We build robots for machine tending, assembly and inspection, and customers with small wet cells keep asking for a mid-size arm that we don't have.
We need a floor-mounted six-axis industrial robot arm to run from our existing control cabinet, inside a guarded cell.

1. Carry 7 kg at the tool flange and reach 910 mm from the first axis to the wrist centre.
2. Build 400 a year at a works cost of no more than €7,000 without the cabinet.
3. Survive hosing and coolant to IP67, with no cable or hose outside that can snag.
4. Bring four 4 mm air lines, Ethernet and 24 V signals to sockets close to the wrist.
5. Return to a taught point within ±0.03 mm.
6. With a light load held close in, reach at least 250°/s at the three joints nearest the base and 400°/s at the other three.
7. Turn at least 300° about the base.
8. If the control fails, the three joints nearest the base must be held just past their range against full motor torque.
9. Hold its pose in a power cut, and know its position afterwards without homing.
10. Weigh no more than 55 kg, the limit of the hoist in our fitters' vans.
11. Fit our cell plates: four M12 bolts on a 190 mm square, and two Ø6 dowels 152 mm apart, 7 mm ahead of the front bolts.
12. Carry tools to ISO 9409-1-31.5-4-M5.
13. Run from the cabinet's 220 V, 2.4 kW supply.

We have our own machining, assembly and test halls. Our regular suppliers cover sheet metal, plastics and rubber moulding, die, gravity and sand foundries, extrusion, forging, welding, turning, coating, printed parts, electronics, and bought drives and bearings.

The designer's answer:

## What 7 kg at full stretch asks for

Links of 440 mm and 430 mm with a 40 mm elbow offset, on a shoulder axis 40 mm ahead of J1, reach 40 + 440 + √(430² + 40²) = 912 mm. The tool face lies 86 mm further out.

J2 has the hardest job. The payload gives 7 × 9.81 × 0.958 m = 66 N m. I estimate the links beyond J2 at 28 kg with their centre 0.38 m out, another 104 N m. So J2 must hold about 170 N m standing still. J3 needs about 58 N m by the same method.

J1 carries no weight moment, but it must accelerate roughly 14 kg m² when the arm is stretched.

## The harness decides the joints

All lines run inside, so every joint but the last needs a way through it. Sixteen lines and an earth lead rise through J1 in a sleeve of 32 mm bore. Ten go on through J4 in one of 18 mm bore, which they fill by half (10 × 4² / 18²). The motors of J1 and J4 therefore stand beside their axes and drive by belt.

J2, J3 and J5 are forks. The reducer sits in one cheek. The other holds a hollow steel stub with an idle bearing, and the harness passes through it. At J2 the motor lies on the axis; its tail reaches through the stub's Ø112 bore, with the harness alongside.

| Choice | Taken | Weighed | Why it loses |
|---|---|---|---|
| Reducers | Strain wave units with crossed roller bearings | Planetary gearheads | 3 arcmin of play is 0.8 mm at 910 mm |
| J2 | Fork, motor on the axis | Arm hung on one side | The harness would need the reducer's bore, which the motor shaft fills |
| J3 motor | In the upper arm, 215 mm from J3 | In the elbow | The J4 motor needs that room |
| Links | Sand castings | Milled from solid | The base alone needs a 292 × 240 × 181 mm block, 34 kg |
| Links | Sand castings | Die castings | The rooms are wider than their mouths and need sand cores; thirteen dies for 400 arms a year |

The cost aim settles the last two rows.

## Six drives

| Joint | Motor, belt, gear | Rated / peak, N m | Top speed, °/s |
|---|---|---|---|
| J1 | 750 W, 25:40, 50:1 | 99 / 281 | 450 |
| J2 | 750 W, direct, 100:1 | 178 / 433 | 288 |
| J3 | 400 W, 24:24, 80:1 | 77 / 178 | 410 |
| J4 | 200 W, 32:48, 50:1 | 33 / 73 | 458 |
| J5 | 100 W, 24:36, 50:1 | 17 / 44 | 470 |
| J6 | 100 W, direct, 50:1 | 7 / 23 | 700 |

J2 holds its 170 N m with 5% to spare, which is thin for an estimated mass: the links' mass and centre must be worked out from the model before release. J1's peak gives about 281 / 14 = 20 rad/s² at full stretch. At J5 the payload at the flange takes 7 × 9.81 × 0.086 = 6 N m of 17. J6 allows the load to hang 7 / (7 × 9.81) = 0.10 m off its axis.

The spring-applied brakes hold 3.2 × 100 = 320 N m at J2 and 1.5 × 80 = 120 N m at J3, before friction.

Twelve M6 screws on a 50 mm radius carry J2's torque into the arm. At 10 kN each and a friction of 0.15 they hold 900 N m against 433. J3's twelve M4 at 4 kN on 38.5 mm hold 277 against 178, but not the 3 × 1.27 × 80 = 305 that its motor can press against a stop before losses. They need more preload, or dowels.

Each idle stub slides into its bearing and is bonded there, so the reducer's own bearing alone sets the link's place.

## Links that are cast, then bored true

Sand casting asks for about 1.5° of draft, 2 mm of stock on machined faces, and bosses that the mill can reach. The upper arm's J2 and J3 seats on each side are cut in one clamping, so the 440 mm between them comes from the machine and not from a fixture.

| Pieces | Material | Process |
|---|---|---|
| Base, shoulder, upper arm, elbow, forearm, wrist, and their domed covers | Aluminium A356 | Sand cast, milled, painted |
| Side plates, bottom cover | Steel DC01 | Laser cut, powder coated |
| Connector plate, port plate, straps | Aluminium 5052 | Laser cut |
| Motor plates J1, J3, J5 | Steel S235 | Laser cut, zinc plated |
| J4 motor bracket | Aluminium 6061 | Milled |
| Pulleys, cable sleeves, J4 ring, J6 adapter | Aluminium 6061 | Turned |
| Idle stubs | Steel C45 | Turned, nickel plated |
| Tool flange, nose ring | Stainless 303 | Turned, polished |
| J1 seal track | Stainless 420 | Turned, hardened, ground |
| Stop pins J1, J3 | Steel S235 | Turned, zinc plated |
| Gaskets | Nitrile, EPDM foam | Cut from sheet |

Gear units, motors, bearings, seals, belts and connectors are bought.

## Water at moving and still joints

Eight lip seals guard J1 to J5, and every lip faces the wet. At J2, J3 and J5 an O-ring round the reducer keeps water from its screw holes; J6 relies on the seal in its gear unit.

Stiff cast covers sit on 1 mm nitrile squeezed to 0.8. Sheet covers would bow on solid rubber, so they get 1.5 mm closed-cell foam squeezed to 1. That foam and the strips under the shoulder covers' lower edges are EPDM, which swells in the oil of coolants, and must become nitrile foam.

## Stops that give before the castings

A lug cast on the shoulder meets a padded pin on the base at ±171.8°. At peak current J1's motor gives about three times its rated 2.39 N m, which before losses puts 3 × 2.39 × 80 / 0.134 = 4.3 kN on the pin. Acting 9 mm above its seat, that bends the Ø14 shank at about 140 MPa, below the 235 MPa yield. The pin is soft steel: in a runaway it should bend first, and is then changed.

J3 has a similar pin, which meets lugs on the upper arm. With the weight it takes (305 + 58) / 0.079 = 4.6 kN, 8 mm above its seat. That is about 217 MPa in the Ø12 shank, too near yield on an estimated load, so the shank should be thicker. J2 closes on polyurethane buffers between the shoulder's cheeks. J4 to J6 have only the controller's limits.

## Building it and opening it again

1. The shoulder, with the J1 gear and its pulley, is lowered into the base and screwed from below. The J1 motor and belt follow.
2. The upper arm slides between the cheeks. The J2 gear enters from the right, the motor and stub from the left.
3. The elbow joins at J3. The forearm, wrist and tool flange are built on the bench with their own harness, and then screwed on.
4. The arm's harness is threaded with all covers but the wrist's off. An in-line connector in the elbow parts it from the forearm's.
5. Those covers close last, and each arm gets a leak test.

Each belt is tensioned by sliding its motor 1.5 mm either way. The backup battery sits behind the connector plate, which draws out on slack cable. The J1 belt is reached only from below, with the robot unbolted; that is the price of a closed base.

## Check against the brief

| Need | Verdict |
|---|---|
| 7 kg | To be tested: J2 has 5% in hand at full stretch |
| 910 mm reach | Met: 912 mm |
| Cost | Not costed: suppliers' prices must be added up against the €7,000; sand castings, laser-cut plates, two identical J3 pulleys and two identical forearm covers serve it |
| IP67 | To be tested on every arm, once the foam is changed; hosing needs a jet test too, as IP67 covers dust and immersion, not jets |
| Nothing outside to snag | Met for the arm's own lines; the supply leaves at the rear of the base, and the tool's lines at the forearm |
| Air, Ethernet, signals | Met: four air fittings, an M12 and an M16 socket on the forearm, about 0.2 m behind the wrist axis |
| ±0.03 mm | To be tested; at 912 mm it leaves J1 only 6.8 arcsec, so the gears' repeatability must first be had from their maker |
| Speeds | Met as rated: lowest 288 and 458°/s. With 7 kg stretched out J1 is held to 300°/s |
| 300° about the base | Met: 340° |
| Held against full torque | Pin at J1 met by calculation; the lugs and J2 to be tested, and J3 once its pin is thicker and its gear screws hold more; J2's buffers don't catch a loaded, stretched arm above about 145°/s |
| Power cut | Met by the ratings: brakes on all six joints; absolute encoders on a 5.2 Ah battery, which at 0.5 mA lasts 433 days |
| 55 kg | To be weighed: specified at 50 kg |
| Cell plate, tool flange | Met: four Ø13 holes on a 190 mm square, two Ø6 dowel holes 152 mm apart and 7 mm ahead; four M5 on Ø31.5 round a Ø40 spigot |
| 220 V, 2.4 kW | To be tested: the motors total 2.3 kW, but don't all work at full power together |

The stops are the weak spot. They are meant to hold torque, not every runaway. I estimate that J2's buffers catch a loaded, stretched arm only up to about 145°/s, so the cell's guard stays necessary. With the control failed, J2's motor can run up to 6000 rpm, or 360°/s at the joint, so the manual asks for a guard clear of the full swing of arm and tool, with no stop at J2 counted on. This is still open: J2 needs buffers that absorb more energy, or the buyer's word, not yet in, that the guard will do. Against torque alone the rear buffer, 82 mm behind J2, has most to hold: (3 × 2.39 × 100 + 170) / 0.082 = 10.8 kN, or 8.6 MPa on its Ø40 face, which polyurethane of 90 Shore A should bear.

design.py (build123d, millimetres) builds the pieces and their assembly, and ends with product, the parts list, where each made piece names the folder of its shop programs. Its other words: bodies: what moves as one, the first standing still; joins: how the copies of a body hold; joints: a tree, each at 0 in the pose drawn; couples: gears, screws, belts and cables; cables: drawn only; order: each copy with the way it comes from, and how far; show: about six seconds of the product at work; stands: false if it is held, hung or bolted down; mounted: what a wall, door or bench holds; yearly: how many are made in a year; spec: the ratings, loads, sizes and flows of such a product; drives: what moves each axis; tools: tool points with their payload; unit: two parts of one bought reducer or screw; tolerances: datums, sizes and fits that matter, by piece. Part 1 of 4:

FILE: design.py
"""Six-axis industrial robot arm, 7 kg payload, 910 mm reach, IP67."""
import math
from bisect import bisect
from collections import namedtuple
from functools import cache
from itertools import accumulate

from build123d import *


# ---------------------------------------------------------------- axes and pose
J2_X, J2_Z = 40, 342
ARM_LENGTH = 440
J4_OFFSET = 40
FOREARM_LENGTH = 430
LEAN, RISE, DIP = 34.5, 34.5, 16  # upper arm back from upright, forearm above level, wrist below the forearm

# ---------------------------------------------------------------- shop allowances
STOCK = 2  # on cast faces that are machined
DRAFT = math.tan(math.radians(1.5))
LEAD = 0.5  # lead-in chamfer
PLAY, STUB_PLAY = 0.04, 0.1  # off every pilot; an idle stub finds its own place before its screws are tightened
BOND = 0.04  # off a seat that is bonded with retaining compound
PRESS = 0.04  # off the seat of a bearing's outer ring, which aluminium would let go when warm
GASKET, GAP = 1, 0.8  # nitrile under the stiff cast covers, as cut and as squeezed
FOAM, FOAM_GAP = 1.5, 1  # closed-cell foam under the sheet covers, which would bow on solid rubber
PITCH = {3: 0.5, 4: 0.7, 5: 0.8, 6: 1, 8: 1.25, 12: 1, 16: 1}
CLEAR = {3: 3.4, 4: 4.5, 5: 5.5, 6: 6.6, 8: 9}
HEAD = {3: 5.5, 4: 7, 5: 8.5, 6: 10, 8: 13}
POINT, JIG_POINT = 140, 118  # drill points, on the mill and in a jig
RUN_OUT = 14  # of a notch
MARK, J3_MARK = 4, 6  # width of the zero marks: at each axis's zero a gauge key drops into a milled notch on both links, on the far side
TAKE_UP = 1.5  # each motor with a belt slides so far either way
KEY = {8: (3, 1.4), 14: (5, 2.3), 19: (6, 2.8), 28: (5, 2.3), 45: (5, 2.3)}  # shaft: key width, keyway depth

# ---------------------------------------------------------------- bought drives
# Hat-type strain wave gear units. The circular spline's face is z = 0, the flexspline's flange ends at z = length.
Gear = namedtuple("Gear", "size ratio d ring length flange outer_pcd outer_screw outer_count inner_pcd inner_screw inner_count shaft hollow front back grams")
GEAR = {
    1: Gear(32, 50, 142, 110, 42, 10, 132, 6, 12, 100, 6, 12, 45, 36, 33, -2.5, 3100),
    2: Gear(32, 100, 142, 110, 42, 10, 132, 6, 12, 100, 6, 12, 34, 19, 12, 0, 3000),
    3: Gear(25, 80, 110, 85, 34, 10, 102, 4, 12, 77, 4, 12, 14, 0, 0, 18, 1500),
    4: Gear(20, 50, 90, 70, 33.5, 9, 84, 3, 12, 62, 3, 12, 28, 21, 24, -2.5, 950),
    5: Gear(17, 50, 80, 60, 24, 6, 74, 3, 12, 52, 3, 12, 8, 0, 0, 11, 520),
    6: Gear(14, 50, 70, 54, 24, 6, 64, 3, 8, 47, 3, 8, 16, 8, 0, 4, 400),
}
# Servo motors. The flange's face is z = 0, the shaft points to +z; those of J1, J4 and J5 are ordered short.
Motor = namedtuple("Motor", "watts torque holding frame spigot pcd screw shaft reach flange stator brake encoder rotor plugs grams")
MOTOR = {
    1: Motor(750, 2.39, 3.2, 80, 70, 90, 5, 19, 20, 8, 74, 30, 24, 42, (0, 1, 0), 2900),
    2: Motor(750, 2.39, 3.2, 80, 70, 90, 5, 19, 35, 8, 74, 30, 24, 42, (0, 0, 1), 2900),
    3: Motor(400, 1.27, 1.5, 60, 50, 70, 4, 14, 30, 7, 68, 28, 22, 31, (0, 1, 0), 1700),
    4: Motor(200, 0.64, 1.5, 60, 50, 70, 4, 14, 19, 7, 48, 28, 22, 31, (0, 0, 1), 1300),
    5: Motor(100, 0.32, 0.32, 40, 30, 46, 3, 8, 17, 5, 50, 24, 18, 20, (0, 1, 0), 650),
    6: Motor(100, 0.32, 0.32, 40, 30, 46, 3, 8, 25, 5, 50, 24, 18, 20, (0, 0, 1), 650),
}
SPIGOT = 2.5
O_RING = {1: (85, 1.5), 2: (78, 1.5), 3: (65, 1.5), 4: (55, 1), 5: (43, 1), 6: (39.5, 1)}  # bore and cord, in the face of each circular spline
SEAT_CORD, SEAT_LAND = {2: 2, 3: 2, 5: 1.5}, 2.5  # the O-ring round a spline whose seat opens to the wet, ahead of its screw holes, and its groove's place behind the mouth
GROOVE_DEPTH, GROOVE_WIDTH = 0.8, 1.35  # of the cord
# HTD belt stages: pitch, teeth on the motor and on the gear, belt length and width, centre distance.
Belt = namedtuple("Belt", "pitch driver driven length width centres")
BELT = {1: Belt(5, 25, 40, 285, 12, 60), 3: Belt(5, 24, 24, 550, 10, 215), 4: Belt(3, 32, 48, 234, 9, 56.5), 5: Belt(3, 24, 36, 360, 6, 135)}
# HTD grooves: pitch line offset, root radius, depth, flank angle, tip radius; then the belt's back and the pulley's set screw
Tooth = namedtuple("Tooth", "offset root depth flank tip back set_screw")
TOOTH = {5: Tooth(0.57, 1.6, 2.2, 6, 0.48, 1.6, 4), 3: Tooth(0.38, 1, 1.3, 15, 0.3, 1.2, 3)}
PULLEY_FLANGE, PULLEY_LIP = 1.5, 2
# Idle side of J2, J3 and J5: bearing bore, outside and width, seal width, the fork's bore, the stub's bore, flange and length
Idler = namedtuple("Idler", "name d outer width seal bore hollow flange length grams")
IDLER = {2: Idler("61824", 120, 150, 16, 8, 122, 112, 8, 38, 620), 3: Idler("61814", 70, 90, 10, 7, 95, 62, 6, 31, 140), 5: Idler("61810", 50, 65, 7, 4, 68, 43, 4, 18.5, 52)}

# ---------------------------------------------------------------- base
BASE_R, BASE_FOOT_R, BASE_TOP = 120, 117.5, 181
FOOT, FOOT_TOP, FOOT_CORNER = 113, 15, 16
ANCHOR, ANCHOR_D, ANCHOR_FACE, ANCHOR_SEAT = 95, 13, 26, 13  # spot-faced for M12 washers
PAD, PAD_RELIEF = 4.5, 66
BASE_ROOM_R, BASE_MOUTH_R, BASE_CEILING = 112, 107, 164
DECK, DECK_UNDER, J1_Z = 175, 163, 173
J1_SEAL, TRACK_BORE, TRACK_LEAD = (160, 180, 6), 155, (1, 2.2)  # its lip runs on a hardened sleeve, with a lead-in so deep and so long
J1_PLATE_Z, J1_PLATE = 134.5, 5
J1_PLATE_SCREWS = [(BELT[1].centres + dx, y) for y in (-55, 55) for dx in (-7, 7)]
BOTTOM_R, BOTTOM_PCD, BOTTOM_SHEET = 116, 223, 1.5
BOX_X, BOX_HALF, BOX_LOW, BOX_TOP, BOX_WALL, REAR_PLATE = -172, 70, 8, 172, 7, 4
BOX_MID, BOX_RISE = (BOX_LOW + BOX_TOP) / 2, (BOX_TOP - BOX_LOW) / 2
BOX_SCREWS = [(y * (BOX_HALF - 7), z * (BOX_RISE - 7)) for y in (-1, 1) for z in (-1, 1)]
# On the connector plate, seen from behind
INLET, INLET_WINDOW, INLET_HOLES = (-24, -27), (35, 65), (32, 83)  # size 10B bulkhead housing
BASE_AIR = [(u, v) for u in (12, 40) for v in (-39, -58)]
EARTH = (-28, 56)
BASE_EARTH, BASE_EARTH_SEAT = (-55.5, 5), -BOX_X - 15  # a bare boss inside the box
BOARD_AT, BOARD_SIZE, BOARD_HOLES, BOARD_THICK, BOARD_RISE = (0, 47), (108, 48), (99, 39), 2, 12
BATTERY_AT, BATTERY_SIZE, BATTERY_RISE, BATTERY_PAD = (30, -8), (29, 52, 14.5), 16, (16, 44, 2)  # the strap squeezes the pad by a quarter
POST_AT, POST_STANDOFF, POST_D, POST_LENGTH, TIE_DROP = (4, 8), 25, 8, 60, 17  # the harness is tied under this post
STOP_X, STOP_Z, STOP_D, STOP_HEIGHT = -134, 178, 22, 16
STOP_SHANK, STOP_DEPTH, STOP_BODY, STOP_HEAD = {1: 14, 3: 12}, {1: 23, 3: 20}, 16, 2  # the steel pin inside the buffer, at J1 and J3
STOP_BOSS = {1: 32, 3: 26}  # round each pin's seat

# ---------------------------------------------------------------- shoulder
DRUM_LOW, FLOOR = 182, 242
CHEEK_IN, CHEEK_LAND, CHEEK_SEAT, CHEEK_OUT = 61, 68, 72, 74
CHEEK_R, CHEEK_SLOPE, CHEEK_SHIFT = 88, 0.19, 0.15  # the rim leans in, and more so at the back
SHELL = 4
SKIRT_R, SKIRT_TOP, SKIRT_INSET, SKIRT_END = 112, 188.5, 10, 86.5  # the skirt's edge meets the cover land at x = SKIRT_END
SKIRT_STRIP, SKIRT_GAP, SKIRT_STRIP_Z = (8, 6), 5.5, 185.5  # foam, and what the cover's lower edge squeezes it to
TUNNEL, TUNNEL_Z, GROMMET, GROMMET_Y = (48, 25), 224.5, 8, 64  # the harness's way out of the shoulder
J1_SEAT = J1_Z + GEAR[1].length
# z, rear, front, half width, fullness
SHOULDER_ROWS = [(172, -120, 120, 120, 2), (226, -120, 120, 120, 2), (256, -120, 131, 119.5, 2), (300, -121, 162, 119, 2),
                 (342, -112, 184, 117, 2), (390, -100, 188, 108, 2), (440, -92, 184, 91, 2)]
SHOULDER_SCREWS = [(-47, 357), (-76, 280), (-77, 211), (-91, 197), (91, 197), (77, 211), (98, 284), (96, 400)]
SKIRT_SCREW_Z = 196
LUG_END, LUG_HALF, LUG_TOP = 137, 8, 198  # the stop lug is cast on, and its root follows the buffer
J2_BUFFERS = {"J2 front buffer": (15, [(96, y) for y in (-30, 30)]), "J2 rear buffer": (25, [(-42, 0)])}  # height, and places on the floor between the cheeks
BUFFER_D, BUFFER_STUD, BUFFER_RIB = 40, (8, 12), (42, 20, 14)  # each stud goes into a rib under the floor
SHOULDER_POST, SHOULDER_TIE_Y, SHOULDER_EARTH = (29.5, 228), 82, (58, 252)  # on the far cheek

# ---------------------------------------------------------------- upper arm (origin on J2, z toward J3)
COVER_SLANT = 8.5
KNEE = (-BELT[3].centres * math.sin(math.radians(COVER_SLANT)), ARM_LENGTH - BELT[3].centres * math.cos(math.radians(COVER_SLANT)))
ARM_OUTLINE = [(0, 0, 83), (363.5, 206, -330), (0, ARM_LENGTH, 66.5), (*KNEE, 63.5)]
HUB_R, HUB_Y, J2_WALL = 79.5, 59, 16
J2_COLLAR = 13  # round the J2 gear's seat: the wall behind the gear is fed through it as it freezes
TINE_IN, TINE_FLOOR, TINE_SEAT, TINE_LAND, J3_PLATE_Y, J3_PLATE = 58, 66, 70, 90, 74, 4
TINE_CAST, TINE_PAD = 59, 64  # the tines' inner faces as cast, and the radius of the machined pad on each
CROTCH_R, CROTCH_BLEND = 77, 10
FLANK_Y, FLANK_SLOPE, SIDE_SHEET = 46.5, 4.5, 2
FLANK_WALL = 9  # under the side plates; the hubs are fed through it as they freeze
ARM_COVER = [(0, 0, 63), (0, -BELT[3].centres, 60)]  # about J3, along the belt
ARM_COVER_SKIRT, ARM_COVER_HEIGHT = 3.5, 22
PANEL = [(14, 24, 20), (-14, 24, 20), (-20, -6, 22), (-66, -52, -37), (-66, -158, -37), (-19, -202, 22), (-13, -231, 20), (13, -231, 20), (19, -202, 22), (66, -158, -37), (66, -52, -37), (20, -6, 22)]
ARM_COVER_BIG = [(x * w, z) for w, z in ((54, -56), (52.5, -154)) for x in (-1, 1)]
ARM_COVER_SMALL = [(13, 57.5), (14, -267)]
ARM_POCKET = [(0, 0, 55.5), (-62, -62, -16), (-62, -152, -17), (0, -BELT[3].centres, 49), (62, -152, -17), (62, -62, -16)]
J3_PLATE_SCREWS = [(x, -BELT[3].centres + z) for x in (-9, 9) for z in (-39, 39)]
SIDE_PLATE = [(49.5, 81, 3.5), (363.5, 206, -333), (26.5, 187, 3.5), (*KNEE, -63.5), (-86, 184, 3.5), (-79.5, 72, 3.5), (0, 0, -CHEEK_R - 2.5)]  # it lifts off past the cheek
SIDE_SCREWS = [(-77.5, 75), (-82.5, 151), (27.5, 168), (42, 100)]
SIDE_WINDOW = [(-6, 124, 24), (-46, 124, 24)]
J2_RUN = 3.2  # from the J2 motor's flank to the harness

# ---------------------------------------------------------------- elbow (origin on J3, x along the forearm)
# x, low, high, half width, fullness
ELBOW_ROWS = [(-96, -59, 97, 55, 5), (-44, -59, 97, 55, 5), (10, -59, 97, 55.5, 4.6), (44, -58, 96, 55.5, 4), (64, -49, 95, 55, 3.1),
              (78, -28, 94.6, 54.7, 2.3), (92, -16, 94.5, 54.5, 2), (112, -14.5, 94.5, 54.5, 2)]
ELBOW_WALL, ELBOW_HUB_R, ELBOW_HUB_Y, J3_WALL = 5, 49, 57, 8
CAP_X, CAP_SLANT = -68, 10.5  # the cap's seam at mid height
CAP_SCREWS = [(y, z) for y in (-41.5, 41.5) for z in (-62, 62)]
J4_WALL_X, J4_X, NECK_END, RING_X, RING_R = 66, 75, 106, 107, 55.5
J4_SEAL = (90, 100, 5)
J4_MOTOR_X, J4_MOTOR_Z, J4_PLATE = 44, J4_OFFSET - BELT[4].centres, 5
J4_LEGS, J4_SCREW_SEAT, J4_WASHER = [(y, -21) for y in (-24, 24)], 73, (14, 4.3, 1.2)
EYE_X, EYE_Z, EYE_BOSS = 73.5, 102, 17  # the boss for an M8 lifting eye
J3_MARK_R = 66.3
J3_STOP_R, J3_STOP_WAY, J3_STOPS = 79, 45, (-122.5, 52.5)  # the stop pin on the far flank, and the angles at which it meets the tine's lugs
ELBOW_POST, ELBOW_TIES = (8, J4_OFFSET + 30), (-46, 0)  # between two of the J4 gear's screws
JUNCTION, JUNCTION_X = (36, 20, 30), -23  # the connector at which the forearm's harness parts from the arm's

# ---------------------------------------------------------------- forearm (origin on J4 above J3, x along J4)
FOREARM_X, FOREARM_PILOT = 113, 70
FOREARM_ROWS = [(108, -46, 46, 46, 2), (150, -45.5, 45.5, 47.5, 2.15), (190, -45.5, 45.5, 53, 2.8), (230, -46, 46, 60, 4.2), (280, -46.5, 46.5, 63, 6),
                (360, -47.5, 47.5, 64, 8), (FOREARM_LENGTH, -49.5, 49.5, 64, 8)]
FOREARM_ROOM = [(124, -40.5, 40.5, 41, 2), (170, -40.5, 40.5, 44, 2.4), (230, -40.5, 40.5, 40, 4), (342, -41.5, 41.5, 39.5, 5)]
FORK_IN, FORK_SEAT, FORK_LAND, FORK_ROOT = 40, 46, 52, 348
FORK_CAST, FORK_PAD = 41, 48  # the tines' inner faces as cast, and the radius of the machined pad on each
FORE_COVER = [(FOREARM_LENGTH, 0, 47), (232, 0, 36)]
FORE_POCKET = [(FOREARM_LENGTH, 0, 40.5), (246, 0, 30)]
MOTOR_POCKET = [(345, 0, 35), FORE_POCKET[1]]  # on the near side it stops short of the gear's seat
FORE_POST, FORE_TIE_X = (0, -29), 188  # on the J4 ring
FORE_SCREWS = [(x, s * z) for x, z in ((280, 35.3), (358, 39.6), (432, 43.5)) for s in (-1, 1)] + [(204, 0)]
FORE_TAB, FORE_CROWN = 3.5, 16
J5_MOTOR_X, J5_PLATE = FOREARM_LENGTH - BELT[5].centres, 4
J5_PLATE_SCREWS = [(J5_MOTOR_X + x, z) for x in (-31, 31) for z in (-14, 14)]
PORT_X, PORT_LENGTH, PORT_WIDTH, PORT_Z, PORT_PLATE = 238, 92, 40, 45.5, 3
PORT_SOCKETS = [(-31, 12), (27, 16)]  # along the plate, thread
PORT_SCREWS = [(x, y) for x in (-40.5, 40.5) for y in (-15, 15)]
AIR_PORTS, AIR_Z = [(222 + 12 * k, -29) for k in range(4)], 41

# ---------------------------------------------------------------- wrist (origin on J5, x along J6)
WRIST_ROWS = [(-46, -31, 49, 32, 4), (-34, -31, 49, 32, 4), (0, -34, 46, 34, 3.2), (30, -38.5, 43, 38, 2.3), (44, -39, 41.5, 39, 2), (58, -39, 39.5, 39, 2)]
WRIST_CAP_X, WRIST_HUB_R, WRIST_HUB_Y, J5_WALL = -39, 36.5, 39, 4.5
WRIST_CAP_SCREWS = [(y, z) for y in (-21.5, 21.5) for z in (-31.5, 31.5)]
NOSE_END, NOSE_R, NOSE_SEAT, NOSE_BORE = 52, 39, 45, 58
J6_MOTOR_X, J6_BACK = 42, 50
J6_X = J6_BACK + GEAR[6].length
# Tool flange to ISO 9409-1-31.5-4-M5
TOOL_DISC, TOOL_FACE, TOOL_SPIGOT, TOOL_RECESS, TOOL_PCD, TOOL_PILOT = 6, 12, 40, 20, 31.5, 24
CLOCK_R, CLOCK_PIN, CLOCK_PLAY = 23.5, (3, 8), 0.1  # the dowel is pressed into the flange, and slides into the J6 gear to clock it

# ---------------------------------------------------------------- the links in the pose
ARM = Pos(J2_X, 0, J2_Z) * Rot(0, -LEAN, 0)
ELBOW = ARM * Pos(0, 0, ARM_LENGTH) * Rot(0, LEAN - RISE, 0)
FOREARM = ELBOW * Pos(0, 0, J4_OFFSET)
WRIST = FOREARM * Pos(FOREARM_LENGTH, 0, 0) * Rot(0, DIP, 0)
NEAR, FAR = -1, 1
DOWN = Plane((0, 0, 0), (1, 0, 0), (0, 0, -1))


def flank(side, x=0, z=0):
    """The plane that looks at a link from one side; heights are |y|."""
    return Plane((x, 0, z), (-side, 0, 0), (0, side, 0))


def end(way, z=0):
    """The plane that looks at a link from its front (1) or rear (-1); heights are way * x."""
    return Plane((0, 0, z), (0, way, 0), (way, 0, 0))


def seen(side, items):
    """Side-view spots or circles as they lie in that side's plane."""
    return [(-side * x, *rest) for x, *rest in items][::-side]


def turned(items, angle, at):
    c, s = math.cos(math.radians(angle)), math.sin(math.radians(angle))
    return [(at[0] + c * x - s * y, at[1] + s * x + c * y, *rest) for x, y, *rest in items]


def polar(pcd, count, start=0, at=(0, 0)):
    return [turned([(pcd / 2, 0)], start + 360 * k / count, at)[0] for k in range(count)]


def along_belt(items):
    return turned(items, -COVER_SLANT, (0, ARM_LENGTH))


def outer_bolts(j, at=(0, 0)):
    """The screws of a gear's flange; at J1 the one under the cable tunnel is left out."""
    g = GEAR[j]
    spots = polar(g.outer_pcd, g.outer_count, 0 if j == 1 else 180 / g.outer_count, at)
    return spots[:3] + spots[4:] if j == 1 else spots


def inner_bolts(j, at=(0, 0)):
    g = GEAR[j]
    return polar(g.inner_pcd, g.inner_count, 22.5 if j == 6 else 0, at)


def motor_bolts(j):
    return polar(MOTOR[j].pcd, 4, 45)


def stub_bolts(j, at=(0, 0)):
    return polar(GEAR[j].outer_pcd, 6, 0, at)


# ================================================================ outlines and lofts
def rounded(w, h, r, x=0, y=0):
    """A rectangle with round corners, as circles for outline()."""
    return [(x + i * (w / 2 - r), y + k * (h / 2 - r), r) for i, k in ((1, -1), (1, 1), (-1, 1), (-1, -1))]


def outline(circles, inset=0):
    """The taut line round circles (x, y, r), counter-clockwise; a negative r is a hollow."""
    circles = [(Vector(x, y), r - inset) for x, y, r in circles]
    if len(circles) == 1:
        return Wire([Edge.make_circle(circles[0][1], Plane(circles[0][0]))])
    runs = []
    for (a, ra), (b, rb) in zip(circles, circles[1:] + circles[:1]):
        way = math.atan2((b - a).Y, (b - a).X) + math.asin((ra - rb) / (b - a).length)
        out = Vector(math.sin(way), -math.cos(way))
        runs.append((a + out * ra, b + out * rb, Vector(math.cos(way), math.sin(way))))
    edges = []
    for (p, q, way), (then, _, _) in zip(runs, runs[1:] + runs[:1]):
        edges += [Edge.make_line(p, q), Edge.make_tangent_arc(q, way, then)]
    return Wire(edges)


def prism(circles, low, high, at=Plane.XY, inset=0):
    return Solid.extrude(at.offset(low) * Face(outline(circles, inset)), at.z_dir * (high - low))


def tapered(circles, levels, at=Plane.XY):
    """A ruled loft of one outline through levels (height, inset)."""
    return Solid.make_loft([at.offset(z) * outline(circles, inset) for z, inset in levels], ruled=True)


def parted(circles, half):
    """A side-view outline with draft to both sides of the parting at y = 0."""
    return tapered(circles, [(-half, half * DRAFT), (0, 0), (half, half * DRAFT)], Plane.XZ)


def ridged(x0, x1, z0, z1, half):
    """A block with draft to both sides of y = 0, of the given size at its sides."""
    def frame(y, more):
        return Wire.make_polygon([(x0 - more, y, z0 - more), (x1 + more, y, z0 - more), (x1 + more, y, z1 + more), (x0 - more, y, z1 + more)])
    return Solid.make_loft([frame(-half, 0), frame(0, half * DRAFT), frame(half, 0)], ruled=True)


def spun(profile, at=Plane.XY):
    """A solid of revolution from points (r, height)."""
    return at * Solid.revolve(Face(Wire.make_polygon([(r, 0, z) for r, z in profile])), 360, Axis.Z)


def post(r, low, high, at=Plane.XY, spot=(0, 0), taper=0):
    """A round boss; it narrows by taper toward its high end."""
    plane = Plane(at.from_local_coords((*spot, low)), at.x_dir, at.z_dir * math.copysign(1, high - low))
    return Solid.make_cone(r, r - taper, abs(high - low), plane) if taper else Solid.make_cylinder(r, abs(high - low), plane)


def block(x0, x1, y0, y1, z0, z1):
    return Solid.make_box(x1 - x0, y1 - y0, z1 - z0, Plane((x0, y0, z0)))


def section(low, high, half, n, slope):
    """A full oval in XY, low to high along y and half wide; both flanks lean in from x = 0 by slope."""
    mid, rise, edges = (low + high) / 2, (high - low) / 2, []
    lean = min(slope * half, 0.6 * rise)
    turns = [k * math.pi / 400 for k in range(401)]
    for way in (1, -1):
        outs = [abs(math.sin(t)) ** (2 / n) if 0 < k < 400 else 0 for k, t in enumerate(turns)]
        fine = [Vector(way * half * r, mid + (rise - lean * r) * math.copysign(abs(math.cos(t)) ** (2 / n), math.cos(t))) for t, r in zip(turns, outs)]
        run = [0, *accumulate((b - a).length for a, b in zip(fine, fine[1:]))]
        spots = [(bisect(run, s := run[-1] * k / 14) - 1, s) for k in range(1, 14)]
        points = [fine[0], *(fine[i] + (fine[i + 1] - fine[i]) * ((s - run[i]) / (run[i + 1] - run[i])) for i, s in spots), fine[-1]]
        ends = [Vector(k * way * half, -lean).normalized() * (run[-1] / 14) for k in (1, -1)]
        edges.append(Edge.make_spline(points, ends, parameters=list(range(15)), scale=False))
    return Wire(edges)


def even(rows, count):
    """Rows at even steps, on curves that pass through the given ones and never overshoot them."""
    steps = [math.hypot(b[0] - a[0], max(abs(v - u) for u, v in zip(a[1:4], b[1:4]))) for a, b in zip(rows, rows[1:])]
    rates = [[(v - u) / h for u, v in zip(a, b)] for a, b, h in zip(rows, rows[1:], steps)]
    slopes = [rates[0], *([2 * p * q / (p + q) if p * q > 0 else 0 for p, q in zip(a, b)] for a, b in zip(rates, rates[1:])), rates[-1]]
    out = []
    for i in range(count):
        s, k = i * sum(steps) / (count - 1), 0
        while k < len(steps) - 1 and s > steps[k]:
            s, k = s - steps[k], k + 1
        t, h = s / steps[k], steps[k]
        out.append([(1 + 2 * t) * (1 - t) ** 2 * a + t * (1 - t) ** 2 * h * p + t * t * (3 - 2 * t) * b + t * t * (t - 1) * h * q
                    for a, b, p, q in zip(rows[k], rows[k + 1], slopes[k], slopes[k + 1])])
    return out


def flowing(rows, at, count, wall=0, slope=DRAFT):
    """A smooth solid through rows (height, low, high, half width, fullness); with wall, the room inside it."""
    def thick(k, i):
        a, b = rows[max(k - 1, 0)], rows[min(k + 1, len(rows) - 1)]
        return wall * math.hypot(1, (b[i] - a[i]) / (b[0] - a[0]))
    rows = [(r[0], r[1] + thick(k, 1), r[2] - thick(k, 2), r[3] - thick(k, 3), r[4]) for k, r in enumerate(rows)]
    return Solid.make_loft([at.offset(r[0]) * section(*r[1:], slope) for r in even(rows, count)])


# ================================================================ machined features
# A piece's machining is a list of sides; each cut is given in its side's plane, heights toward the tool.
Side = namedtuple("Side", "name plane cuts")
Flat = namedtuple("Flat", "name z top outline island cutter", defaults=(None, 20))
Bore = namedtuple("Bore", "name d z top spots mouth", defaults=([(0, 0)], None))  # with mouth: a fit, chamfered at that height
Notch = namedtuple("Notch", "name d z top spots ways")  # a screw's recess that runs out at the edge, toward these angles
Undercut = namedtuple("Undercut", "name d z top spots disc neck")  # a groove or a back face, cut by a disc that goes in through a bore
Hole = namedtuple("Hole", "name d top depth spots kind", defaults=("drill",))  # drill, tap, ream or jig


def drilled(hole):
    """The drill of a hole, and how far it goes past the thread or the reamed length."""
    if hole.kind == "tap":
        return round(hole.d - PITCH[hole.d] + 0.01, 1), 2.5 * PITCH[hole.d]
    return (round(hole.d - 0.2, 1), 1) if hole.kind == "ream" else (hole.d, 0)


def cutters(side):
    """What the cuts of one side take away."""
    out = []
    for cut in side.cuts:
        if isinstance(cut, Flat):
            room = prism(cut.outline, cut.z, cut.top, side.plane)
            out += room.cut(prism(cut.island, cut.z - 1, cut.top + 1, side.plane)).solids() if cut.island else [room]
            continue
        r = cut.d / 2
        if isinstance(cut, Notch):
            out += [prism(turned([(0, 0, r), (RUN_OUT, 0, r)], way, spot), cut.z, cut.top, side.plane) for spot, way in zip(cut.spots, cut.ways)]
            continue
        if isinstance(cut, Undercut):
            profile = [(0, cut.z), (r, cut.z), (r, cut.top), (0, cut.top)]
        elif isinstance(cut, Bore):
            mouth = [(r, cut.top)] if cut.mouth is None else [(r, cut.mouth - LEAD), (r + LEAD + 0.1, cut.mouth + 0.1)]
            profile = [(0, cut.z), (r, cut.z), *mouth, (0, mouth[-1][1])]
        else:
            low = cut.top - cut.depth
            drill, under = drilled(cut)
            core, tip = drill / 2, JIG_POINT if cut.kind == "jig" else POINT
            step = [(core, low - under), (core, low)] if under else []
            profile = [(0, low - under - core / math.tan(math.radians(tip / 2))), *step, (r, low), (r, cut.top + 0.5), (0, cut.top + 0.5)]
        out += [spun(profile, side.plane.shift_origin(side.plane.from_local_coords(spot))) for spot in cut.spots]
    return out


def hollow(form, *cores):
    add(form)
    for core in cores:
        add(core, mode=Mode.SUBTRACT)


def machine(sides):
    for side in sides:
        add(cutters(side), mode=Mode.SUBTRACT, clean=False)


def through(name, d, top, thickness, spots):
    """A hole tapped right through."""
    return Hole(name, d, top, thickness + 2 * PITCH[d], spots, "tap")


def zero_mark(z, top, spot, way, width=MARK):
    return Notch("Zero mark", width, z, top, [spot], [way])


def tine_pad(cast, face, r, at):
    """Stock on the inside of a tine; what the cut leaves of its slope leads the hub in."""
    return spun([(0, face - STOCK), (r - 4, face - STOCK), (r, cast), (r, cast + 1), (0, cast + 1)], at)


def fork_bores(j, side, seat, inner, top, at):
    """One cheek of a fork: the seat of the gear's flange or of the idle stub, its screws, and the bore."""
    g = GEAR[j]
    return [Bore("Flange seat", g.d + (0 if side == NEAR else 0.4), seat, top, [at], top if side == NEAR else None),
            Bore("Seal bore" if side == NEAR else "Stub bore", IDLER[j].bore, inner - STOCK - 1, seat, [at], seat),
            through("Flange screws", g.outer_screw, seat, seat - inner, outer_bolts(j, at) if side == NEAR else stub_bolts(j, at))]


def hub_bores(j, side, hub, hub_r, face, wall, bearing):
    """One side of the link inside a fork: the gear's seat, or the idle bearing's and the face under the gear screws."""
    g, b = GEAR[j], IDLER[j]
    faced = Flat("Hub face", hub, hub + STOCK + 1, [(0, 0, hub_r + 3)])
    if side == NEAR:
        cord, top = SEAT_CORD[j], hub - SEAT_LAND
        return [faced, Bore("Gear seat", g.ring, face, hub, mouth=hub), Undercut("O-ring groove", g.ring + 2 * GROOVE_DEPTH * cord, top - round(GROOVE_WIDTH * cord, 1), top, [(0, 0)], 40, 16),
                Hole("Gear screws", CLEAR[g.inner_screw], face, wall + 3, inner_bolts(j))]
    mouth = g.inner_pcd + HEAD[g.inner_screw] + 2.5 if j > 2 else b.outer - 10
    return [faced, Bore("Bearing seat", b.outer - PRESS, bearing, hub, mouth=hub), Bore("Bearing shoulder", mouth, bearing - 5, bearing),
            Bore("Face under the gear screws", min(mouth - 0.5, g.ring + 6), wall - face, bearing - 5)]


# ================================================================ base
def box_section(inset=0, r=6):
    """The connector box seen from behind; top and bottom fall away from the middle for draft"""
    w, h = BOX_HALF - inset - r, BOX_RISE - inset - r
    crown = h + 1.5 + r - 600
    return [(w, -h, r), (w, h, r), (0, crown, 600), (-w, h, r), (-w, -h, r), (0, -crown, 600)]


BOX_ROOM = rounded(2 * (BOX_HALF - BOX_WALL), 2 * (BOX_RISE - BOX_WALL), 18)
J1_MARK_WAY = 20
J1_MARK = polar(2 * BASE_R - 2, 1, J1_MARK_WAY)[0]


@cache
def base_form():
    corner = FOOT - FOOT_CORNER
    foot_plan = [(corner, -corner, FOOT_CORNER), (FOOT + 3 - 400, 0, 400), (corner, corner, FOOT_CORNER),
                 (-corner, corner, FOOT_CORNER), (397 - FOOT, 0, 400), (-corner, -corner, FOOT_CORNER)]  # front and rear are crowned for draft
    with BuildPart() as form:
        add(spun([(0, -9), (160, -9), (160, FOOT_TOP - 1), (BASE_FOOT_R + 4, FOOT_TOP + 0.6), (BASE_FOOT_R + 1.2, FOOT_TOP + 1.8), (BASE_FOOT_R - 0.5, FOOT_TOP + 6), (0, FOOT_TOP + 6)]))
        add(prism(foot_plan, -10, 30), mode=Mode.INTERSECT)
        add(spun([(0, -9), (BASE_FOOT_R - 0.3, -9), (BASE_R, BASE_TOP + 9), (0, BASE_TOP + 9)]))
        add(prism(box_section(), 85, 10 - BOX_X, end(-1, BOX_MID)))
        add(tapered([(STOP_X, 0, STOP_D / 2 + 2), (5 - BASE_R, 0, STOP_D / 2 + 2)], [(BOX_TOP - 3, 0), (STOP_Z + STOCK, 1)]) & ridged(BOX_X, 0, 0, STOP_Z + STOCK - 0.4, 14))
        add(ridged(BOX_X - 1, 130, -1.5, BASE_TOP + 1.5, 122), mode=Mode.INTERSECT)
    return form.part


@cache
def base_core():
    gear_boss = GEAR[1].ring / 2 + 7
    with BuildPart() as core:
        add(spun([(0, -40), (BASE_MOUTH_R - 20, -34), (BASE_MOUTH_R, -30), (BASE_MOUTH_R, 14), (BASE_ROOM_R - 0.5, 22), (BASE_ROOM_R + 1, BASE_CEILING - 8), (BASE_ROOM_R - 7, BASE_CEILING),
                  (gear_boss + 4, BASE_CEILING), (gear_boss, DECK_UNDER - STOCK), (38, DECK_UNDER - STOCK), (38, BASE_TOP + 30), (0, BASE_TOP + 34)]))
        add(prism(BOX_ROOM, 122, 30 - BOX_X, end(-1, BOX_MID)))
        add(prism(rounded(104, 134, 14), 60, 123, end(-1, BOX_MID)))
        add(ridged(BOX_X - 24, 130, -60, 260, 122), mode=Mode.INTERSECT)
        add([tapered([(*a, 6.5), (*b, 6.5)], [(J1_PLATE_Z + J1_PLATE - STOCK, 0), (BASE_CEILING + 2, -1.5)]) for a, b in (J1_PLATE_SCREWS[:2], J1_PLATE_SCREWS[2:])], mode=Mode.SUBTRACT)
        add(prism([(x, 0, STOP_BOSS[1] / 2) for x in (STOP_X, STOP_X + 14)], STOP_Z - STOP_DEPTH[1] - 0.5, BOX_TOP), mode=Mode.SUBTRACT)  # boss for the stop pin
        add(prism([(*BASE_EARTH, 6), (-BOX_HALF, BASE_EARTH[1], 6)], BASE_EARTH_SEAT - 15, BASE_EARTH_SEAT + STOCK, end(-1, BOX_MID)), mode=Mode.SUBTRACT)
    return core.part


def base_cuts():
    plate_top, relief = J1_PLATE_Z + J1_PLATE, 2 * PAD_RELIEF
    anchors = [(x, y) for x in (-ANCHOR, ANCHOR) for y in (-ANCHOR, ANCHOR)]
    return [
        Side("underside", DOWN, [
            Flat("Foot", 0, 6, rounded(264, 264, 12)),
            Flat("Relief across", -PAD, 0, rounded(relief, 264, 12)), Flat("Relief along", -PAD, 0, rounded(264, relief, 12)),
            Bore("Recess for the bottom cover", 2 * BOTTOM_R + 4, -PAD, 0),
            Bore("Face under the gear screws", GEAR[1].ring + 4, -DECK_UNDER, STOCK + 1 - DECK_UNDER),
            Bore("Seats of the motor plate", 20, -plate_top, STOCK + 1 - plate_top, J1_PLATE_SCREWS),
            Hole("Motor plate screws", 5, -plate_top, 12, J1_PLATE_SCREWS, "tap"),
            Hole("Anchor holes", ANCHOR_D, 0, FOOT_TOP + 3, anchors),
            Hole("Dowel holes", 6, 0, 8, [(ANCHOR + 7, y) for y in (-ANCHOR + 19, ANCHOR - 19)], "ream"),
            Hole("Bottom cover screws", 3, -PAD, 7, polar(BOTTOM_PCD, 8, 22.5), "tap")]),
        Side("top", Plane.XY, [
            Flat("Top", BASE_TOP, BASE_TOP + 6, [(0, 0, BASE_R + 3)]),
            Flat("Stop pad", STOP_Z, STOP_Z + 3, [(STOP_X, 0, STOP_D / 2 + 2.4)], cutter=12),
            Bore("Seal bore", J1_SEAL[1], DECK, BASE_TOP, mouth=BASE_TOP),
            Bore("Gear seat", GEAR[1].ring, J1_Z, DECK, mouth=DECK),
            Hole("Gear screws", CLEAR[6], J1_Z, J1_Z - DECK_UNDER + 1, inner_bolts(1)),
            Hole("Seat of the stop pin", STOP_SHANK[1], STOP_Z, STOP_DEPTH[1] + 2, [(STOP_X, 0)], "ream"),
            zero_mark(BASE_TOP - 5, BASE_TOP, J1_MARK, J1_MARK_WAY)]),
        Side("rear", end(-1, BOX_MID), [
            Flat("Land of the connector plate", -BOX_X, 6 - BOX_X, rounded(2 * BOX_HALF + 8, 2 * BOX_RISE + 10, 12)),
            Bore("Earth seat", 14, BASE_EARTH_SEAT, BASE_EARTH_SEAT + STOCK + 1, [BASE_EARTH]),
            Hole("Connector plate screws", 4, -BOX_X, 9, BOX_SCREWS, "tap"), Hole("Earth screw", 5, BASE_EARTH_SEAT, 10, [BASE_EARTH], "tap")]),
        Side("foot", Plane.XY, [Bore("Seats of the anchor bolts", ANCHOR_FACE, ANCHOR_SEAT, FOOT_TOP + 3, anchors)])]


def make_base():
    with BuildPart() as base:
        hollow(base_form(), base_core())
        machine(base_cuts())
    return base.part


# ================================================================ shoulder
UPRIGHT = Plane((0, 0, 0), (0, -1, 0), (0, 0, 1))
CHEEK = [(140, 160, 20), (140, FLOOR - 22, 20), (107, 250, -10), (J2_X, J2_Z, CHEEK_R), (22, 280, 110), (-101, FLOOR + 8, -8), (-140, FLOOR - 20, 20), (-140, 160, 20)]
CHEEK_LEGS = [(96.5, DRUM_LOW + 1.5, 1), (96.5, 238, 3), (108, 250, -11.8), (J2_X + 1, J2_Z, CHEEK_R - 2), (23, 280, 108), (-101, FLOOR + 8, -11), (-94, 235, 3.5), (-96.5, DRUM_LOW + 1.5, 1)]
CHEEK_ISLAND = [(SKIRT_END - 1, 168, 1), (SKIRT_END - 1, SKIRT_TOP + 1, 1), (73, SKIRT_TOP + 10, -8), (105, 268, -22), (J2_X, J2_Z, 74), (26, 280, 94),
                (-75, SKIRT_TOP + 10, -8), (1 - SKIRT_END, SKIRT_TOP + 1, 1), (1 - SKIRT_END, 168, 1)]
LUG_ROOT = (BASE_R + STOP_D / 2, LUG_HALF + STOP_D / 2)
LUG = [(LUG_END - 0.5, 2 - LUG_HALF, 2), (LUG_END - 0.5, LUG_HALF - 2, 2), (*LUG_ROOT, -STOP_D / 2), (BASE_R - 8, 25, 3), (BASE_R - 8, -25, 3), (LUG_ROOT[0], -LUG_ROOT[1], -STOP_D / 2)]
BUFFER_SPOTS = [spot for _, spots in J2_BUFFERS.values() for spot in spots]


def cheek_wire(y, inset=0):
    out = max(abs(y) - CHEEK_IN, 0)
    return Plane.XZ.offset(-y) * Pos(out * CHEEK_SHIFT, 0) * outline(CHEEK, inset + out * CHEEK_SLOPE - (CHEEK_IN - min(abs(y), CHEEK_IN)) * DRAFT)


@cache
def shoulder_skin(wall=0):
    return flowing(SHOULDER_ROWS, UPRIGHT, 14, wall, 0)


@cache
def shoulder_form():
    land = CHEEK_LAND + 1.5
    with BuildPart() as form:
        add(Solid.make_loft([cheek_wire(y) for y in (-land, -CHEEK_IN, 0, CHEEK_IN, land)], ruled=True))
        add(shoulder_skin(), mode=Mode.INTERSECT)
        add(ridged(-130, 200, DRUM_LOW - 1, 450, 80), mode=Mode.INTERSECT)
        add(parted([(80, 168, 6), (80, SKIRT_TOP - 4, 6), *CHEEK_ISLAND[2:7], (-82, SKIRT_TOP - 4, 6), (-82, 168, 6)], CHEEK_OUT + 1.5) & block(-84, 130, -80, 80, SKIRT_TOP + 6, 450))
        add(shoulder_skin(SKIRT_INSET) & ridged(-120, 120, DRUM_LOW - 1, SKIRT_TOP, SKIRT_R + 1))
        add(spun([(0, DECK - 8), (J1_SEAL[0] / 2 + STOCK, DECK - 2), (J1_SEAL[0] / 2 + STOCK, FLOOR - 8), (70, FLOOR - 2), (0, FLOOR - 2)]))
        for side in (NEAR, FAR):  # ribs for the covers' middle screws
            add(tapered([(0, SKIRT_SCREW_Z - 0.5, 7.5), (0, DRUM_LOW + 7, 7.5)], [(60, 0), (SKIRT_R - 3.2, 1.3)], flank(side)))
        add(shoulder_skin() & ridged(70, 130, FLOOR - 4, FLOOR, CHEEK_IN - 9))  # keeps the floor level under the front buffers
        add(prism(LUG, DRUM_LOW - 5, LUG_TOP + 5) & ridged(100, LUG_END + 5, DRUM_LOW - STOCK, LUG_TOP, 30))
    return form.part


@cache
def shoulder_cores():
    g = GEAR[1]
    with BuildPart() as gap:
        add(tapered(rounded(300, 240, 20, 20, FLOOR + 112), [(-CHEEK_IN, 2), (0, 0), (CHEEK_IN, 2)], Plane.XZ))
        with BuildSketch(end(1).offset(-140)):
            with Locations((0, FLOOR + 150)):
                RectangleRounded(2 * CHEEK_IN + 0.02, 300, 6)
        extrude(amount=320, mode=Mode.INTERSECT)
    with BuildPart() as hub:
        add(spun([(0, 140), (g.d / 2 + 3, 144), (g.d / 2 + 3, J1_SEAT - 6), (g.d / 2 - STOCK, J1_SEAT - 3.5), (g.d / 2 - STOCK, J1_SEAT - STOCK), (58, J1_SEAT - STOCK), (58, FLOOR - 9), (54, FLOOR - 5), (0, FLOOR - 5)]))
        add(tapered(rounded(*TUNNEL, 5, 0, TUNNEL_Z), [(40, 0), (84, 0), (105, 1.5)], flank(FAR)))  # cable tunnel
    with BuildPart() as pockets:
        add(spun([(88, 170), (114, 170), (114, FLOOR - 10), (110, FLOOR - 6), (92, FLOOR - 6), (88, FLOOR - 10)]))
        add(block(-130, 130, -56, 56, 150, FLOOR), mode=Mode.INTERSECT)
        add(block(80, 130, -14, 14, DRUM_LOW - 4, LUG_TOP + 4), mode=Mode.SUBTRACT)  # backs the lug
        add(ridged(-118, 118, 150, DRUM_LOW - 8, 58))
        add(hub.part)
        add([prism(rounded(*BUFFER_RIB[:2], 4, *spot), FLOOR - BUFFER_RIB[2], FLOOR) for spot in BUFFER_SPOTS], mode=Mode.SUBTRACT)
    bores = [post(IDLER[2].bore / 2 - STOCK + 1, CHEEK_IN - 1, 100, flank(side, J2_X, J2_Z), taper=2) for side in (NEAR, FAR)]
    return [gap.part.fuse(*bores), pockets.part]


def shoulder_cuts():
    g, (post_at,), (earth_at,) = GEAR[1], seen(FAR, [SHOULDER_POST]), seen(FAR, [SHOULDER_EARTH])
    far = [Bore("Seat of the cable post", 12, CHEEK_OUT, CHEEK_OUT + 6, [post_at]), Hole("Cable post", 4, CHEEK_OUT, 9.2, [post_at], "tap"),
           Hole("Earth screw", 5, CHEEK_OUT, 8.3, [earth_at], "tap"), zero_mark(CHEEK_IN - 1, CHEEK_LAND, (-J2_X - CHEEK_R, J2_Z), 180)]
    return [
        Side("underside", DOWN, [
            Flat("Rim", -DRUM_LOW, 7 - DECK, [(0, 0, LUG_END + 8)], [(0, 0, (TRACK_BORE - BOND) / 2)]),
            Flat("End of the spigot", -DECK - 1, 8 - DECK, [(0, 0, 95)]),
            Bore("Gear seat", g.d + 0.1, -J1_SEAT, 5 - J1_SEAT, mouth=4.9 - J1_SEAT),
            Hole("Gear screws", 6, -J1_SEAT, 12, [(x, -y) for x, y in outer_bolts(1)], "tap"),
            through("Buffer studs", BUFFER_STUD[0], BUFFER_RIB[2] - FLOOR, BUFFER_RIB[2], BUFFER_SPOTS),
            zero_mark(-DRUM_LOW - 5, -DRUM_LOW, (J1_MARK[0], -J1_MARK[1]), -J1_MARK_WAY)]),
        *[Side("near cheek" if side == NEAR else "far cheek", flank(side), [
            Flat("Cover land", CHEEK_LAND, CHEEK_OUT + 3, rounded(290, 300, 12, -side * 15, 300), seen(side, CHEEK_ISLAND), 12),
            Flat("Cheek face", CHEEK_OUT, CHEEK_OUT + 3, rounded(220, 190, 12, -side * 20, FLOOR + 95)),
            Flat("Rib end", SKIRT_R - 5, SKIRT_R - 2, rounded(30, 26, 6.5, 0, SKIRT_TOP + 13.5), cutter=12),
            *fork_bores(2, side, CHEEK_SEAT, CHEEK_IN, CHEEK_OUT, (-side * J2_X, J2_Z)),
            through("Cover screws", 4, CHEEK_LAND, CHEEK_LAND - CHEEK_IN, seen(side, SHOULDER_SCREWS)),
            Hole("Middle cover screw", 4, SKIRT_R - 5, 10, [(0, SKIRT_SCREW_Z)], "tap"), *far * (side == FAR)]) for side in (NEAR, FAR)],
        Side("front", end(1), [Flat("End of the lug", LUG_END, LUG_END + 3, [(0, (DRUM_LOW + LUG_TOP) / 2, 16)], cutter=12)])]


def make_shoulder():
    with BuildPart() as shoulder:
        hollow(shoulder_form(), *shoulder_cores())
        machine(shoulder_cuts())
    return shoulder.part


SHOULDER_RIM = CHEEK_LAND + GAP
SHOULDER_SEATS = [SHOULDER_RIM + h for h in (8.5, 8.5, 8.5, 4, 4, 8.5, 8.5, 8.5)]
SKIRT_SEAT, SKIRT_WASHER = 114, (7, 4.3, 1)  # the middle screw lies inside the seal line, and has a bonded seal


@cache
def shoulder_cover_casting():
    """The cover's outer form and the room in it."""
    rim = SHOULDER_RIM - STOCK
    with BuildPart() as room:
        add(Solid.make_loft([cheek_wire(y, SHELL + 0.5) for y in (3 - rim, -125)], ruled=True))
        add(shoulder_skin(SHELL + 0.5), mode=Mode.INTERSECT)
        add([post(5.8, rim - 4, 124, flank(NEAR), spot, -1.8) for spot in SHOULDER_SCREWS], mode=Mode.SUBTRACT)
        add(post(5, SKIRT_R - 5 - STOCK, 124, flank(NEAR), (0, SKIRT_SCREW_Z), -1.5), mode=Mode.SUBTRACT)
    with BuildPart() as cover:
        add(Solid.make_loft([cheek_wire(y) for y in (-rim, -124)], ruled=True))
        add(shoulder_skin(), mode=Mode.INTERSECT)
        add(Pos(0, -CHEEK_IN) * ridged(-130, 200, DRUM_LOW + 1.5, 450, 62), mode=Mode.INTERSECT)
    return cover.part, room.part


def shoulder_cover_cuts():
    return [
        Side("rim", flank(FAR), [
            Flat("Gasket face", -SHOULDER_RIM, 3 - SHOULDER_RIM, rounded(270, 290, 12, -15, 306)),
            Flat("Middle boss", 5 - SKIRT_R, 8 - SKIRT_R, [(0, SKIRT_SCREW_Z, 7)], cutter=12),
            Hole("Screw holes", CLEAR[4], -SHOULDER_RIM, 9, seen(FAR, SHOULDER_SCREWS)), Hole("Middle screw hole", CLEAR[4], 5 - SKIRT_R, 7.5, [(0, SKIRT_SCREW_Z)])]),
        Side("outside", flank(NEAR), [
            *[Bore("Screw recess", 8, seat, 112, [s for s, z in zip(SHOULDER_SCREWS, SHOULDER_SEATS) if z == seat]) for seat in sorted(set(SHOULDER_SEATS))],
            Bore("Screw recess", 8, SKIRT_SEAT, 122, [(0, SKIRT_SCREW_Z)])])]


@cache
def make_shoulder_cover_right():
    with BuildPart() as cover:
        hollow(*shoulder_cover_casting())
        machine(shoulder_cover_cuts())
    return cover.part


def make_shoulder_cover_left():
    with BuildPart() as cover:
        add(mirror(make_shoulder_cover_right(), Plane.XZ, mode=Mode.PRIVATE))
    return cover.part


# ================================================================ upper arm
J2_FACE = CHEEK_SEAT + GEAR[2].flange - GEAR[2].length
J2_BEARING = CHEEK_SEAT - IDLER[2].length
J3_FACE = TINE_SEAT + GEAR[3].flange - GEAR[3].length
J3_BEARING = TINE_SEAT - IDLER[3].length
BELT_LINE = flank(NEAR, 0, ARM_LENGTH).rotated((0, COVER_SLANT, 0))
ARM_SADDLE_Z = -100  # along the belt
# A stop lug on the far tine's rim, about J3 with the buffer on +x
J3_LUG, J3_LUG_TOP = [(J3_STOP_R + x, STOP_D / 2 + y, r) for x, y, r in ((-19, -13, 3), (-9, -5, -5), (6, 3, 3), (6, 12, 3), (-21, 42, 3))], ELBOW_HUB_Y + STOP_HEIGHT + 4


def flank_y(z):
    return FLANK_Y + z * math.tan(math.radians(FLANK_SLOPE))


def flank_land(side):
    """The sloping land of a side plate."""
    a = math.radians(FLANK_SLOPE)
    return Plane((0, side * FLANK_Y, 0), (-side, 0, 0), (0, side * math.cos(a), -math.sin(a)))


@cache
def upper_arm_form():
    skin, top = SIDE_SHEET + GAP, TINE_LAND + STOCK
    with BuildPart() as form:
        add(parted(ARM_OUTLINE, top + 1))
        with BuildSketch(Plane.YZ):
            with BuildLine():
                Polyline((0, -90), (flank_y(0) + skin, -90), (flank_y(0) + skin, 0), (flank_y(196) + skin, 196))
                TangentArc((flank_y(196) + skin, 196), (top, 300), tangent=(flank_y(1) - flank_y(0), 1))
                Polyline((top, 300), (top, 520), (0, 520))
                mirror(about=Plane.YZ)
            make_face()
        extrude(amount=150, both=True, mode=Mode.INTERSECT)
        for side in (NEAR, FAR):
            add(post(HUB_R + 0.5, 40, HUB_Y + STOCK, flank(side), taper=0.7))
            add(tapered(seen(side, along_belt(ARM_COVER)), [(55, -1.3), (top, -0.2)], flank(side)))
        for hand, angle in zip((1, -1), J3_STOPS):
            lug = turned([(x, hand * y, r) for x, y, r in J3_LUG][::hand], J3_STOP_WAY - angle, (0, ARM_LENGTH))
            add(tapered(seen(FAR, lug), [(55, -0.2), (J3_LUG_TOP, 0.4)], flank(FAR)))
    return form.part

@cache
def upper_arm_core():
    knee = (0, -BELT[3].centres)
    with BuildPart() as room:
        add(prism(ARM_OUTLINE, -70, 70, Plane.XZ, 6))
        add(prism([(0, 0, 110), (KNEE[0], KNEE[1] + 3, CROTCH_R - 6)], -72, 72, Plane.XZ), mode=Mode.INTERSECT)
        with BuildSketch(Plane.YZ):
            Polygon(*[(s * (flank_y(z) - FLANK_WALL), h) for s, z, h in ((1, 0, -90), (1, 0, 0), (1, 230, 230), (1, 230, 320), (-1, 230, 320), (-1, 230, 230), (-1, 0, 0), (-1, 0, -90))], align=None)
        extrude(amount=150, both=True, mode=Mode.INTERSECT)
        add(post(GEAR[2].ring / 2 + J2_COLLAR, J2_FACE - J2_WALL - STOCK, 70, flank(NEAR)), mode=Mode.SUBTRACT)
        add(post(HUB_R + 2, J2_BEARING - 4, 70, flank(FAR)), mode=Mode.SUBTRACT)
        add(spun([(0, 0), (IDLER[2].outer / 2 - 7, 0), (IDLER[2].outer / 2 - 7, J2_BEARING + STOCK), (IDLER[2].outer / 2 - STOCK, J2_BEARING + STOCK), (IDLER[2].outer / 2 - STOCK, HUB_Y + STOCK), (IDLER[2].outer / 2 - 4, 90), (0, 90)], flank(FAR)))
        add(spun([(0, 0), (33, 0), (33, J2_FACE + STOCK), (GEAR[2].ring / 2 - STOCK, J2_FACE + STOCK), (GEAR[2].ring / 2 - STOCK, HUB_Y + STOCK), (GEAR[2].ring / 2 - 4, 90), (0, 90)], flank(NEAR)))
        for side in (NEAR, FAR):
            add(tapered(seen(side, SIDE_WINDOW), [(30, 0), (66, 0), (85, 1.5)], flank(side)))
        add(prism(rounded(76, 67, 6, -4, knee[1]), 40, J3_PLATE_Y + 4, BELT_LINE))  # window for the J3 motor
        add(prism(rounded(84, 80, 30, 0, knee[1] + 4), -TINE_FLOOR - 2, -40, BELT_LINE))
        for side in (NEAR, FAR):
            levels = [(-side * y, inset) for y, inset in ((TINE_FLOOR, 0), (TINE_LAND + STOCK, 0), (TINE_LAND + 20, 1.5))]
            seats = [post(60, 0, -side * (TINE_SEAT + STOCK), BELT_LINE)]
            if side == NEAR:
                seats.append(prism(rounded(130, 124, 10, 0, knee[1] - 10), 0, J3_PLATE_Y + STOCK, BELT_LINE))
            else:
                seats.append(prism(rounded(130, 14, 3, 0, ARM_SADDLE_Z), -TINE_SEAT - STOCK, 0, BELT_LINE))
            add(tapered([(0, 0, GEAR[3].d / 2 - STOCK), *ARM_POCKET[1:]], levels, BELT_LINE).cut(*seats))
    with BuildPart() as gap:
        add(tapered(rounded(250, 300, 20, -12, 390), [(-TINE_CAST, 2), (0, 0), (TINE_CAST, 2)], Plane.XZ))
        with BuildSketch(Plane((KNEE[0], 0, KNEE[1] + 3))):
            with BuildLine():
                Polyline((CROTCH_R + CROTCH_BLEND, TINE_CAST), (CROTCH_R + CROTCH_BLEND, 70), (0, 70), (0, -70), (CROTCH_R + CROTCH_BLEND, -70), (CROTCH_R + CROTCH_BLEND, -TINE_CAST))
                RadiusArc((CROTCH_R + CROTCH_BLEND, -TINE_CAST), (CROTCH_R, CROTCH_BLEND - TINE_CAST), CROTCH_BLEND)
                Line((CROTCH_R, CROTCH_BLEND - TINE_CAST), (CROTCH_R, TINE_CAST - CROTCH_BLEND))
                RadiusArc((CROTCH_R, TINE_CAST - CROTCH_BLEND), (CROTCH_R + CROTCH_BLEND, TINE_CAST), CROTCH_BLEND)
            make_face()
        revolve(axis=Axis((KNEE[0], 0, KNEE[1] + 3), (0, 1, 0)), mode=Mode.SUBTRACT)
        add([tine_pad(TINE_CAST, TINE_IN, TINE_PAD, flank(side, 0, ARM_LENGTH)) for side in (NEAR, FAR)], mode=Mode.SUBTRACT)
        add(post(IDLER[3].bore / 2 - STOCK, -TINE_SEAT - 3, TINE_SEAT + 3, BELT_LINE))
    return room.part.fuse(gap.part)


def upper_arm_cuts():
    sides = []
    for side in (NEAR, FAR):
        name, j3 = "near" if side == NEAR else "far", (0, ARM_LENGTH)
        lay = lambda items: seen(side, along_belt(items))
        cuts = [Flat("Cover land", TINE_LAND, TINE_LAND + STOCK + 1, lay([(0, 0, 80), (0, -BELT[3].centres, 76)])),
                *hub_bores(2, side, HUB_Y, HUB_R, J2_FACE, J2_WALL, J2_BEARING),
                *fork_bores(3, side, TINE_SEAT, TINE_IN, TINE_LAND, j3), Undercut("Inner face", 2 * TINE_PAD + 4, TINE_IN - 6, TINE_IN, [j3], 80, 25),
                Hole("Cover screws", 5, TINE_LAND, 10, lay(ARM_COVER_BIG), "tap"), Hole("Cover screws", 3, TINE_LAND, 8, lay(ARM_COVER_SMALL), "tap")]
        if side == NEAR:
            cuts += [Bore("Motor pilot", MOTOR[2].spigot, J2_FACE - J2_WALL - 3, J2_FACE, mouth=J2_FACE),
                     through("Motor screws", 5, J2_FACE, J2_WALL + STOCK, motor_bolts(2)),
                     Flat("Seat of the motor plate", J3_PLATE_Y, J3_PLATE_Y + STOCK + 1, lay([(0, -BELT[3].centres, 48.5), (0, 14 - BELT[3].centres, 42)]), cutter=12),
                     Flat("Gate", -13, 45, rounded(70, 30, 10.5, 0, -ARM_OUTLINE[0][2] - 14)),
                     through("Motor plate screws", 4, J3_PLATE_Y, 11, lay(J3_PLATE_SCREWS))]
        else:
            cuts += [Bore("Recesses for the gear screws", 11, J2_WALL - J2_FACE - 6.5, J2_WALL - J2_FACE, inner_bolts(2)),
                     Flat("Saddle seat", TINE_SEAT, TINE_SEAT + STOCK + 1, lay(rounded(76, 20, 7, 0, ARM_SADDLE_Z)), cutter=12),
                     Hole("Saddle screws", 4, TINE_SEAT, 7, lay([(-26, ARM_SADDLE_Z), (26, ARM_SADDLE_Z)]), "tap"),
                     zero_mark(HUB_Y - 5, HUB_Y, (-HUB_R - 0.5, 0), 180), zero_mark(TINE_IN, TINE_LAND, (0, ARM_LENGTH + J3_MARK_R), 90, J3_MARK)]
        sides.append(Side(name + " side", flank(side), cuts))
    land = [(74, 56, 6), (39, 198, 6), (*KNEE, -63), (-99, 198, 6), (-91, 22, 6), (0, 0, -81)]
    return sides + [Side(("near" if side == NEAR else "far") + " flank", flank_land(side), [
        Flat("Side plate land", 0, 5, seen(side, land), cutter=10),
        Hole("Side plate screws", 3, 0, 5, seen(side, SIDE_SCREWS), "tap")]) for side in (NEAR, FAR)]


def make_upper_arm():
    with BuildPart() as arm:
        hollow(upper_arm_form(), upper_arm_core())
        machine(upper_arm_cuts())
    return arm.part


ARM_COVER_SEAT = {5: 3.5, 3: 4}


def arm_cover_wires(inset, levels):
    """Matching rings on the rim and on the waisted panel; levels are (height, on the panel, further inset)."""
    (_, top, top_r), (_, low, low_r) = ARM_COVER
    panel, rings = outline(PANEL), []
    spots = [(panel @ (k / 72), panel % (k / 72)) for k in range(72)]
    for z, on_panel, more in levels:
        points = []
        for p, way in spots:
            spine = Vector(0, min(max(p.Y, low), top))
            r = top_r + (low_r - top_r) * (spine.Y - top) / (low - top)
            q = p + Vector(-way.Y, way.X) * (inset + more) if on_panel else spine + (p - spine).normalized() * (r - inset - more)
            points.append(q + Vector(0, 0, z))
        rings.append(Wire([Edge.make_spline(points, periodic=True, parameters=list(range(73)))]))
    return rings


@cache
def arm_cover_casting():
    h = ARM_COVER_HEIGHT
    with BuildPart() as room:
        loft([Face(w) for w in arm_cover_wires(0, [(-STOCK - 1, False, 5.8), (1, False, 6), (h - SHELL - 0.5, True, 2)])], ruled=True)
        add([post(10.5, -5, h, spot=s, taper=-1) for s in ARM_COVER_BIG] + [post(5, -5, h, spot=s, taper=-1) for s in ARM_COVER_SMALL], mode=Mode.SUBTRACT)
    with BuildPart() as cover:
        levels = [(-STOCK, False, -0.1), (ARM_COVER_SKIRT, False, 0.2), (h - 1.6, True, -1.2), (h - 0.8, True, 0.6), (h - 0.7, True, 3.5), (h, True, 4.3)]
        loft([Face(w) for w in arm_cover_wires(0, levels)], ruled=True)
    return cover.part, room.part


def arm_cover_cuts():
    return [
        Side("rim", DOWN, [Flat("Gasket face", 0, STOCK + 1, [(0, BELT[3].centres, 72), (0, 0, 76)]),
                           *[Hole("Screw holes", CLEAR[d], 0, 4.5, [(x, -y) for x, y in spots]) for d, spots in ((5, ARM_COVER_BIG), (3, ARM_COVER_SMALL))]]),
        Side("outside", Plane.XY, [
            Notch("Screw recesses", 16, ARM_COVER_SEAT[5], ARM_COVER_HEIGHT, ARM_COVER_BIG, (180, 0, 180, 0)),
            Notch("End screw recesses", 6, ARM_COVER_SEAT[3], ARM_COVER_HEIGHT, ARM_COVER_SMALL, (77, -75))])]


@cache
def make_arm_cover_right():
    with BuildPart() as cover:
        hollow(*arm_cover_casting())
        machine(arm_cover_cuts())
    return cover.part
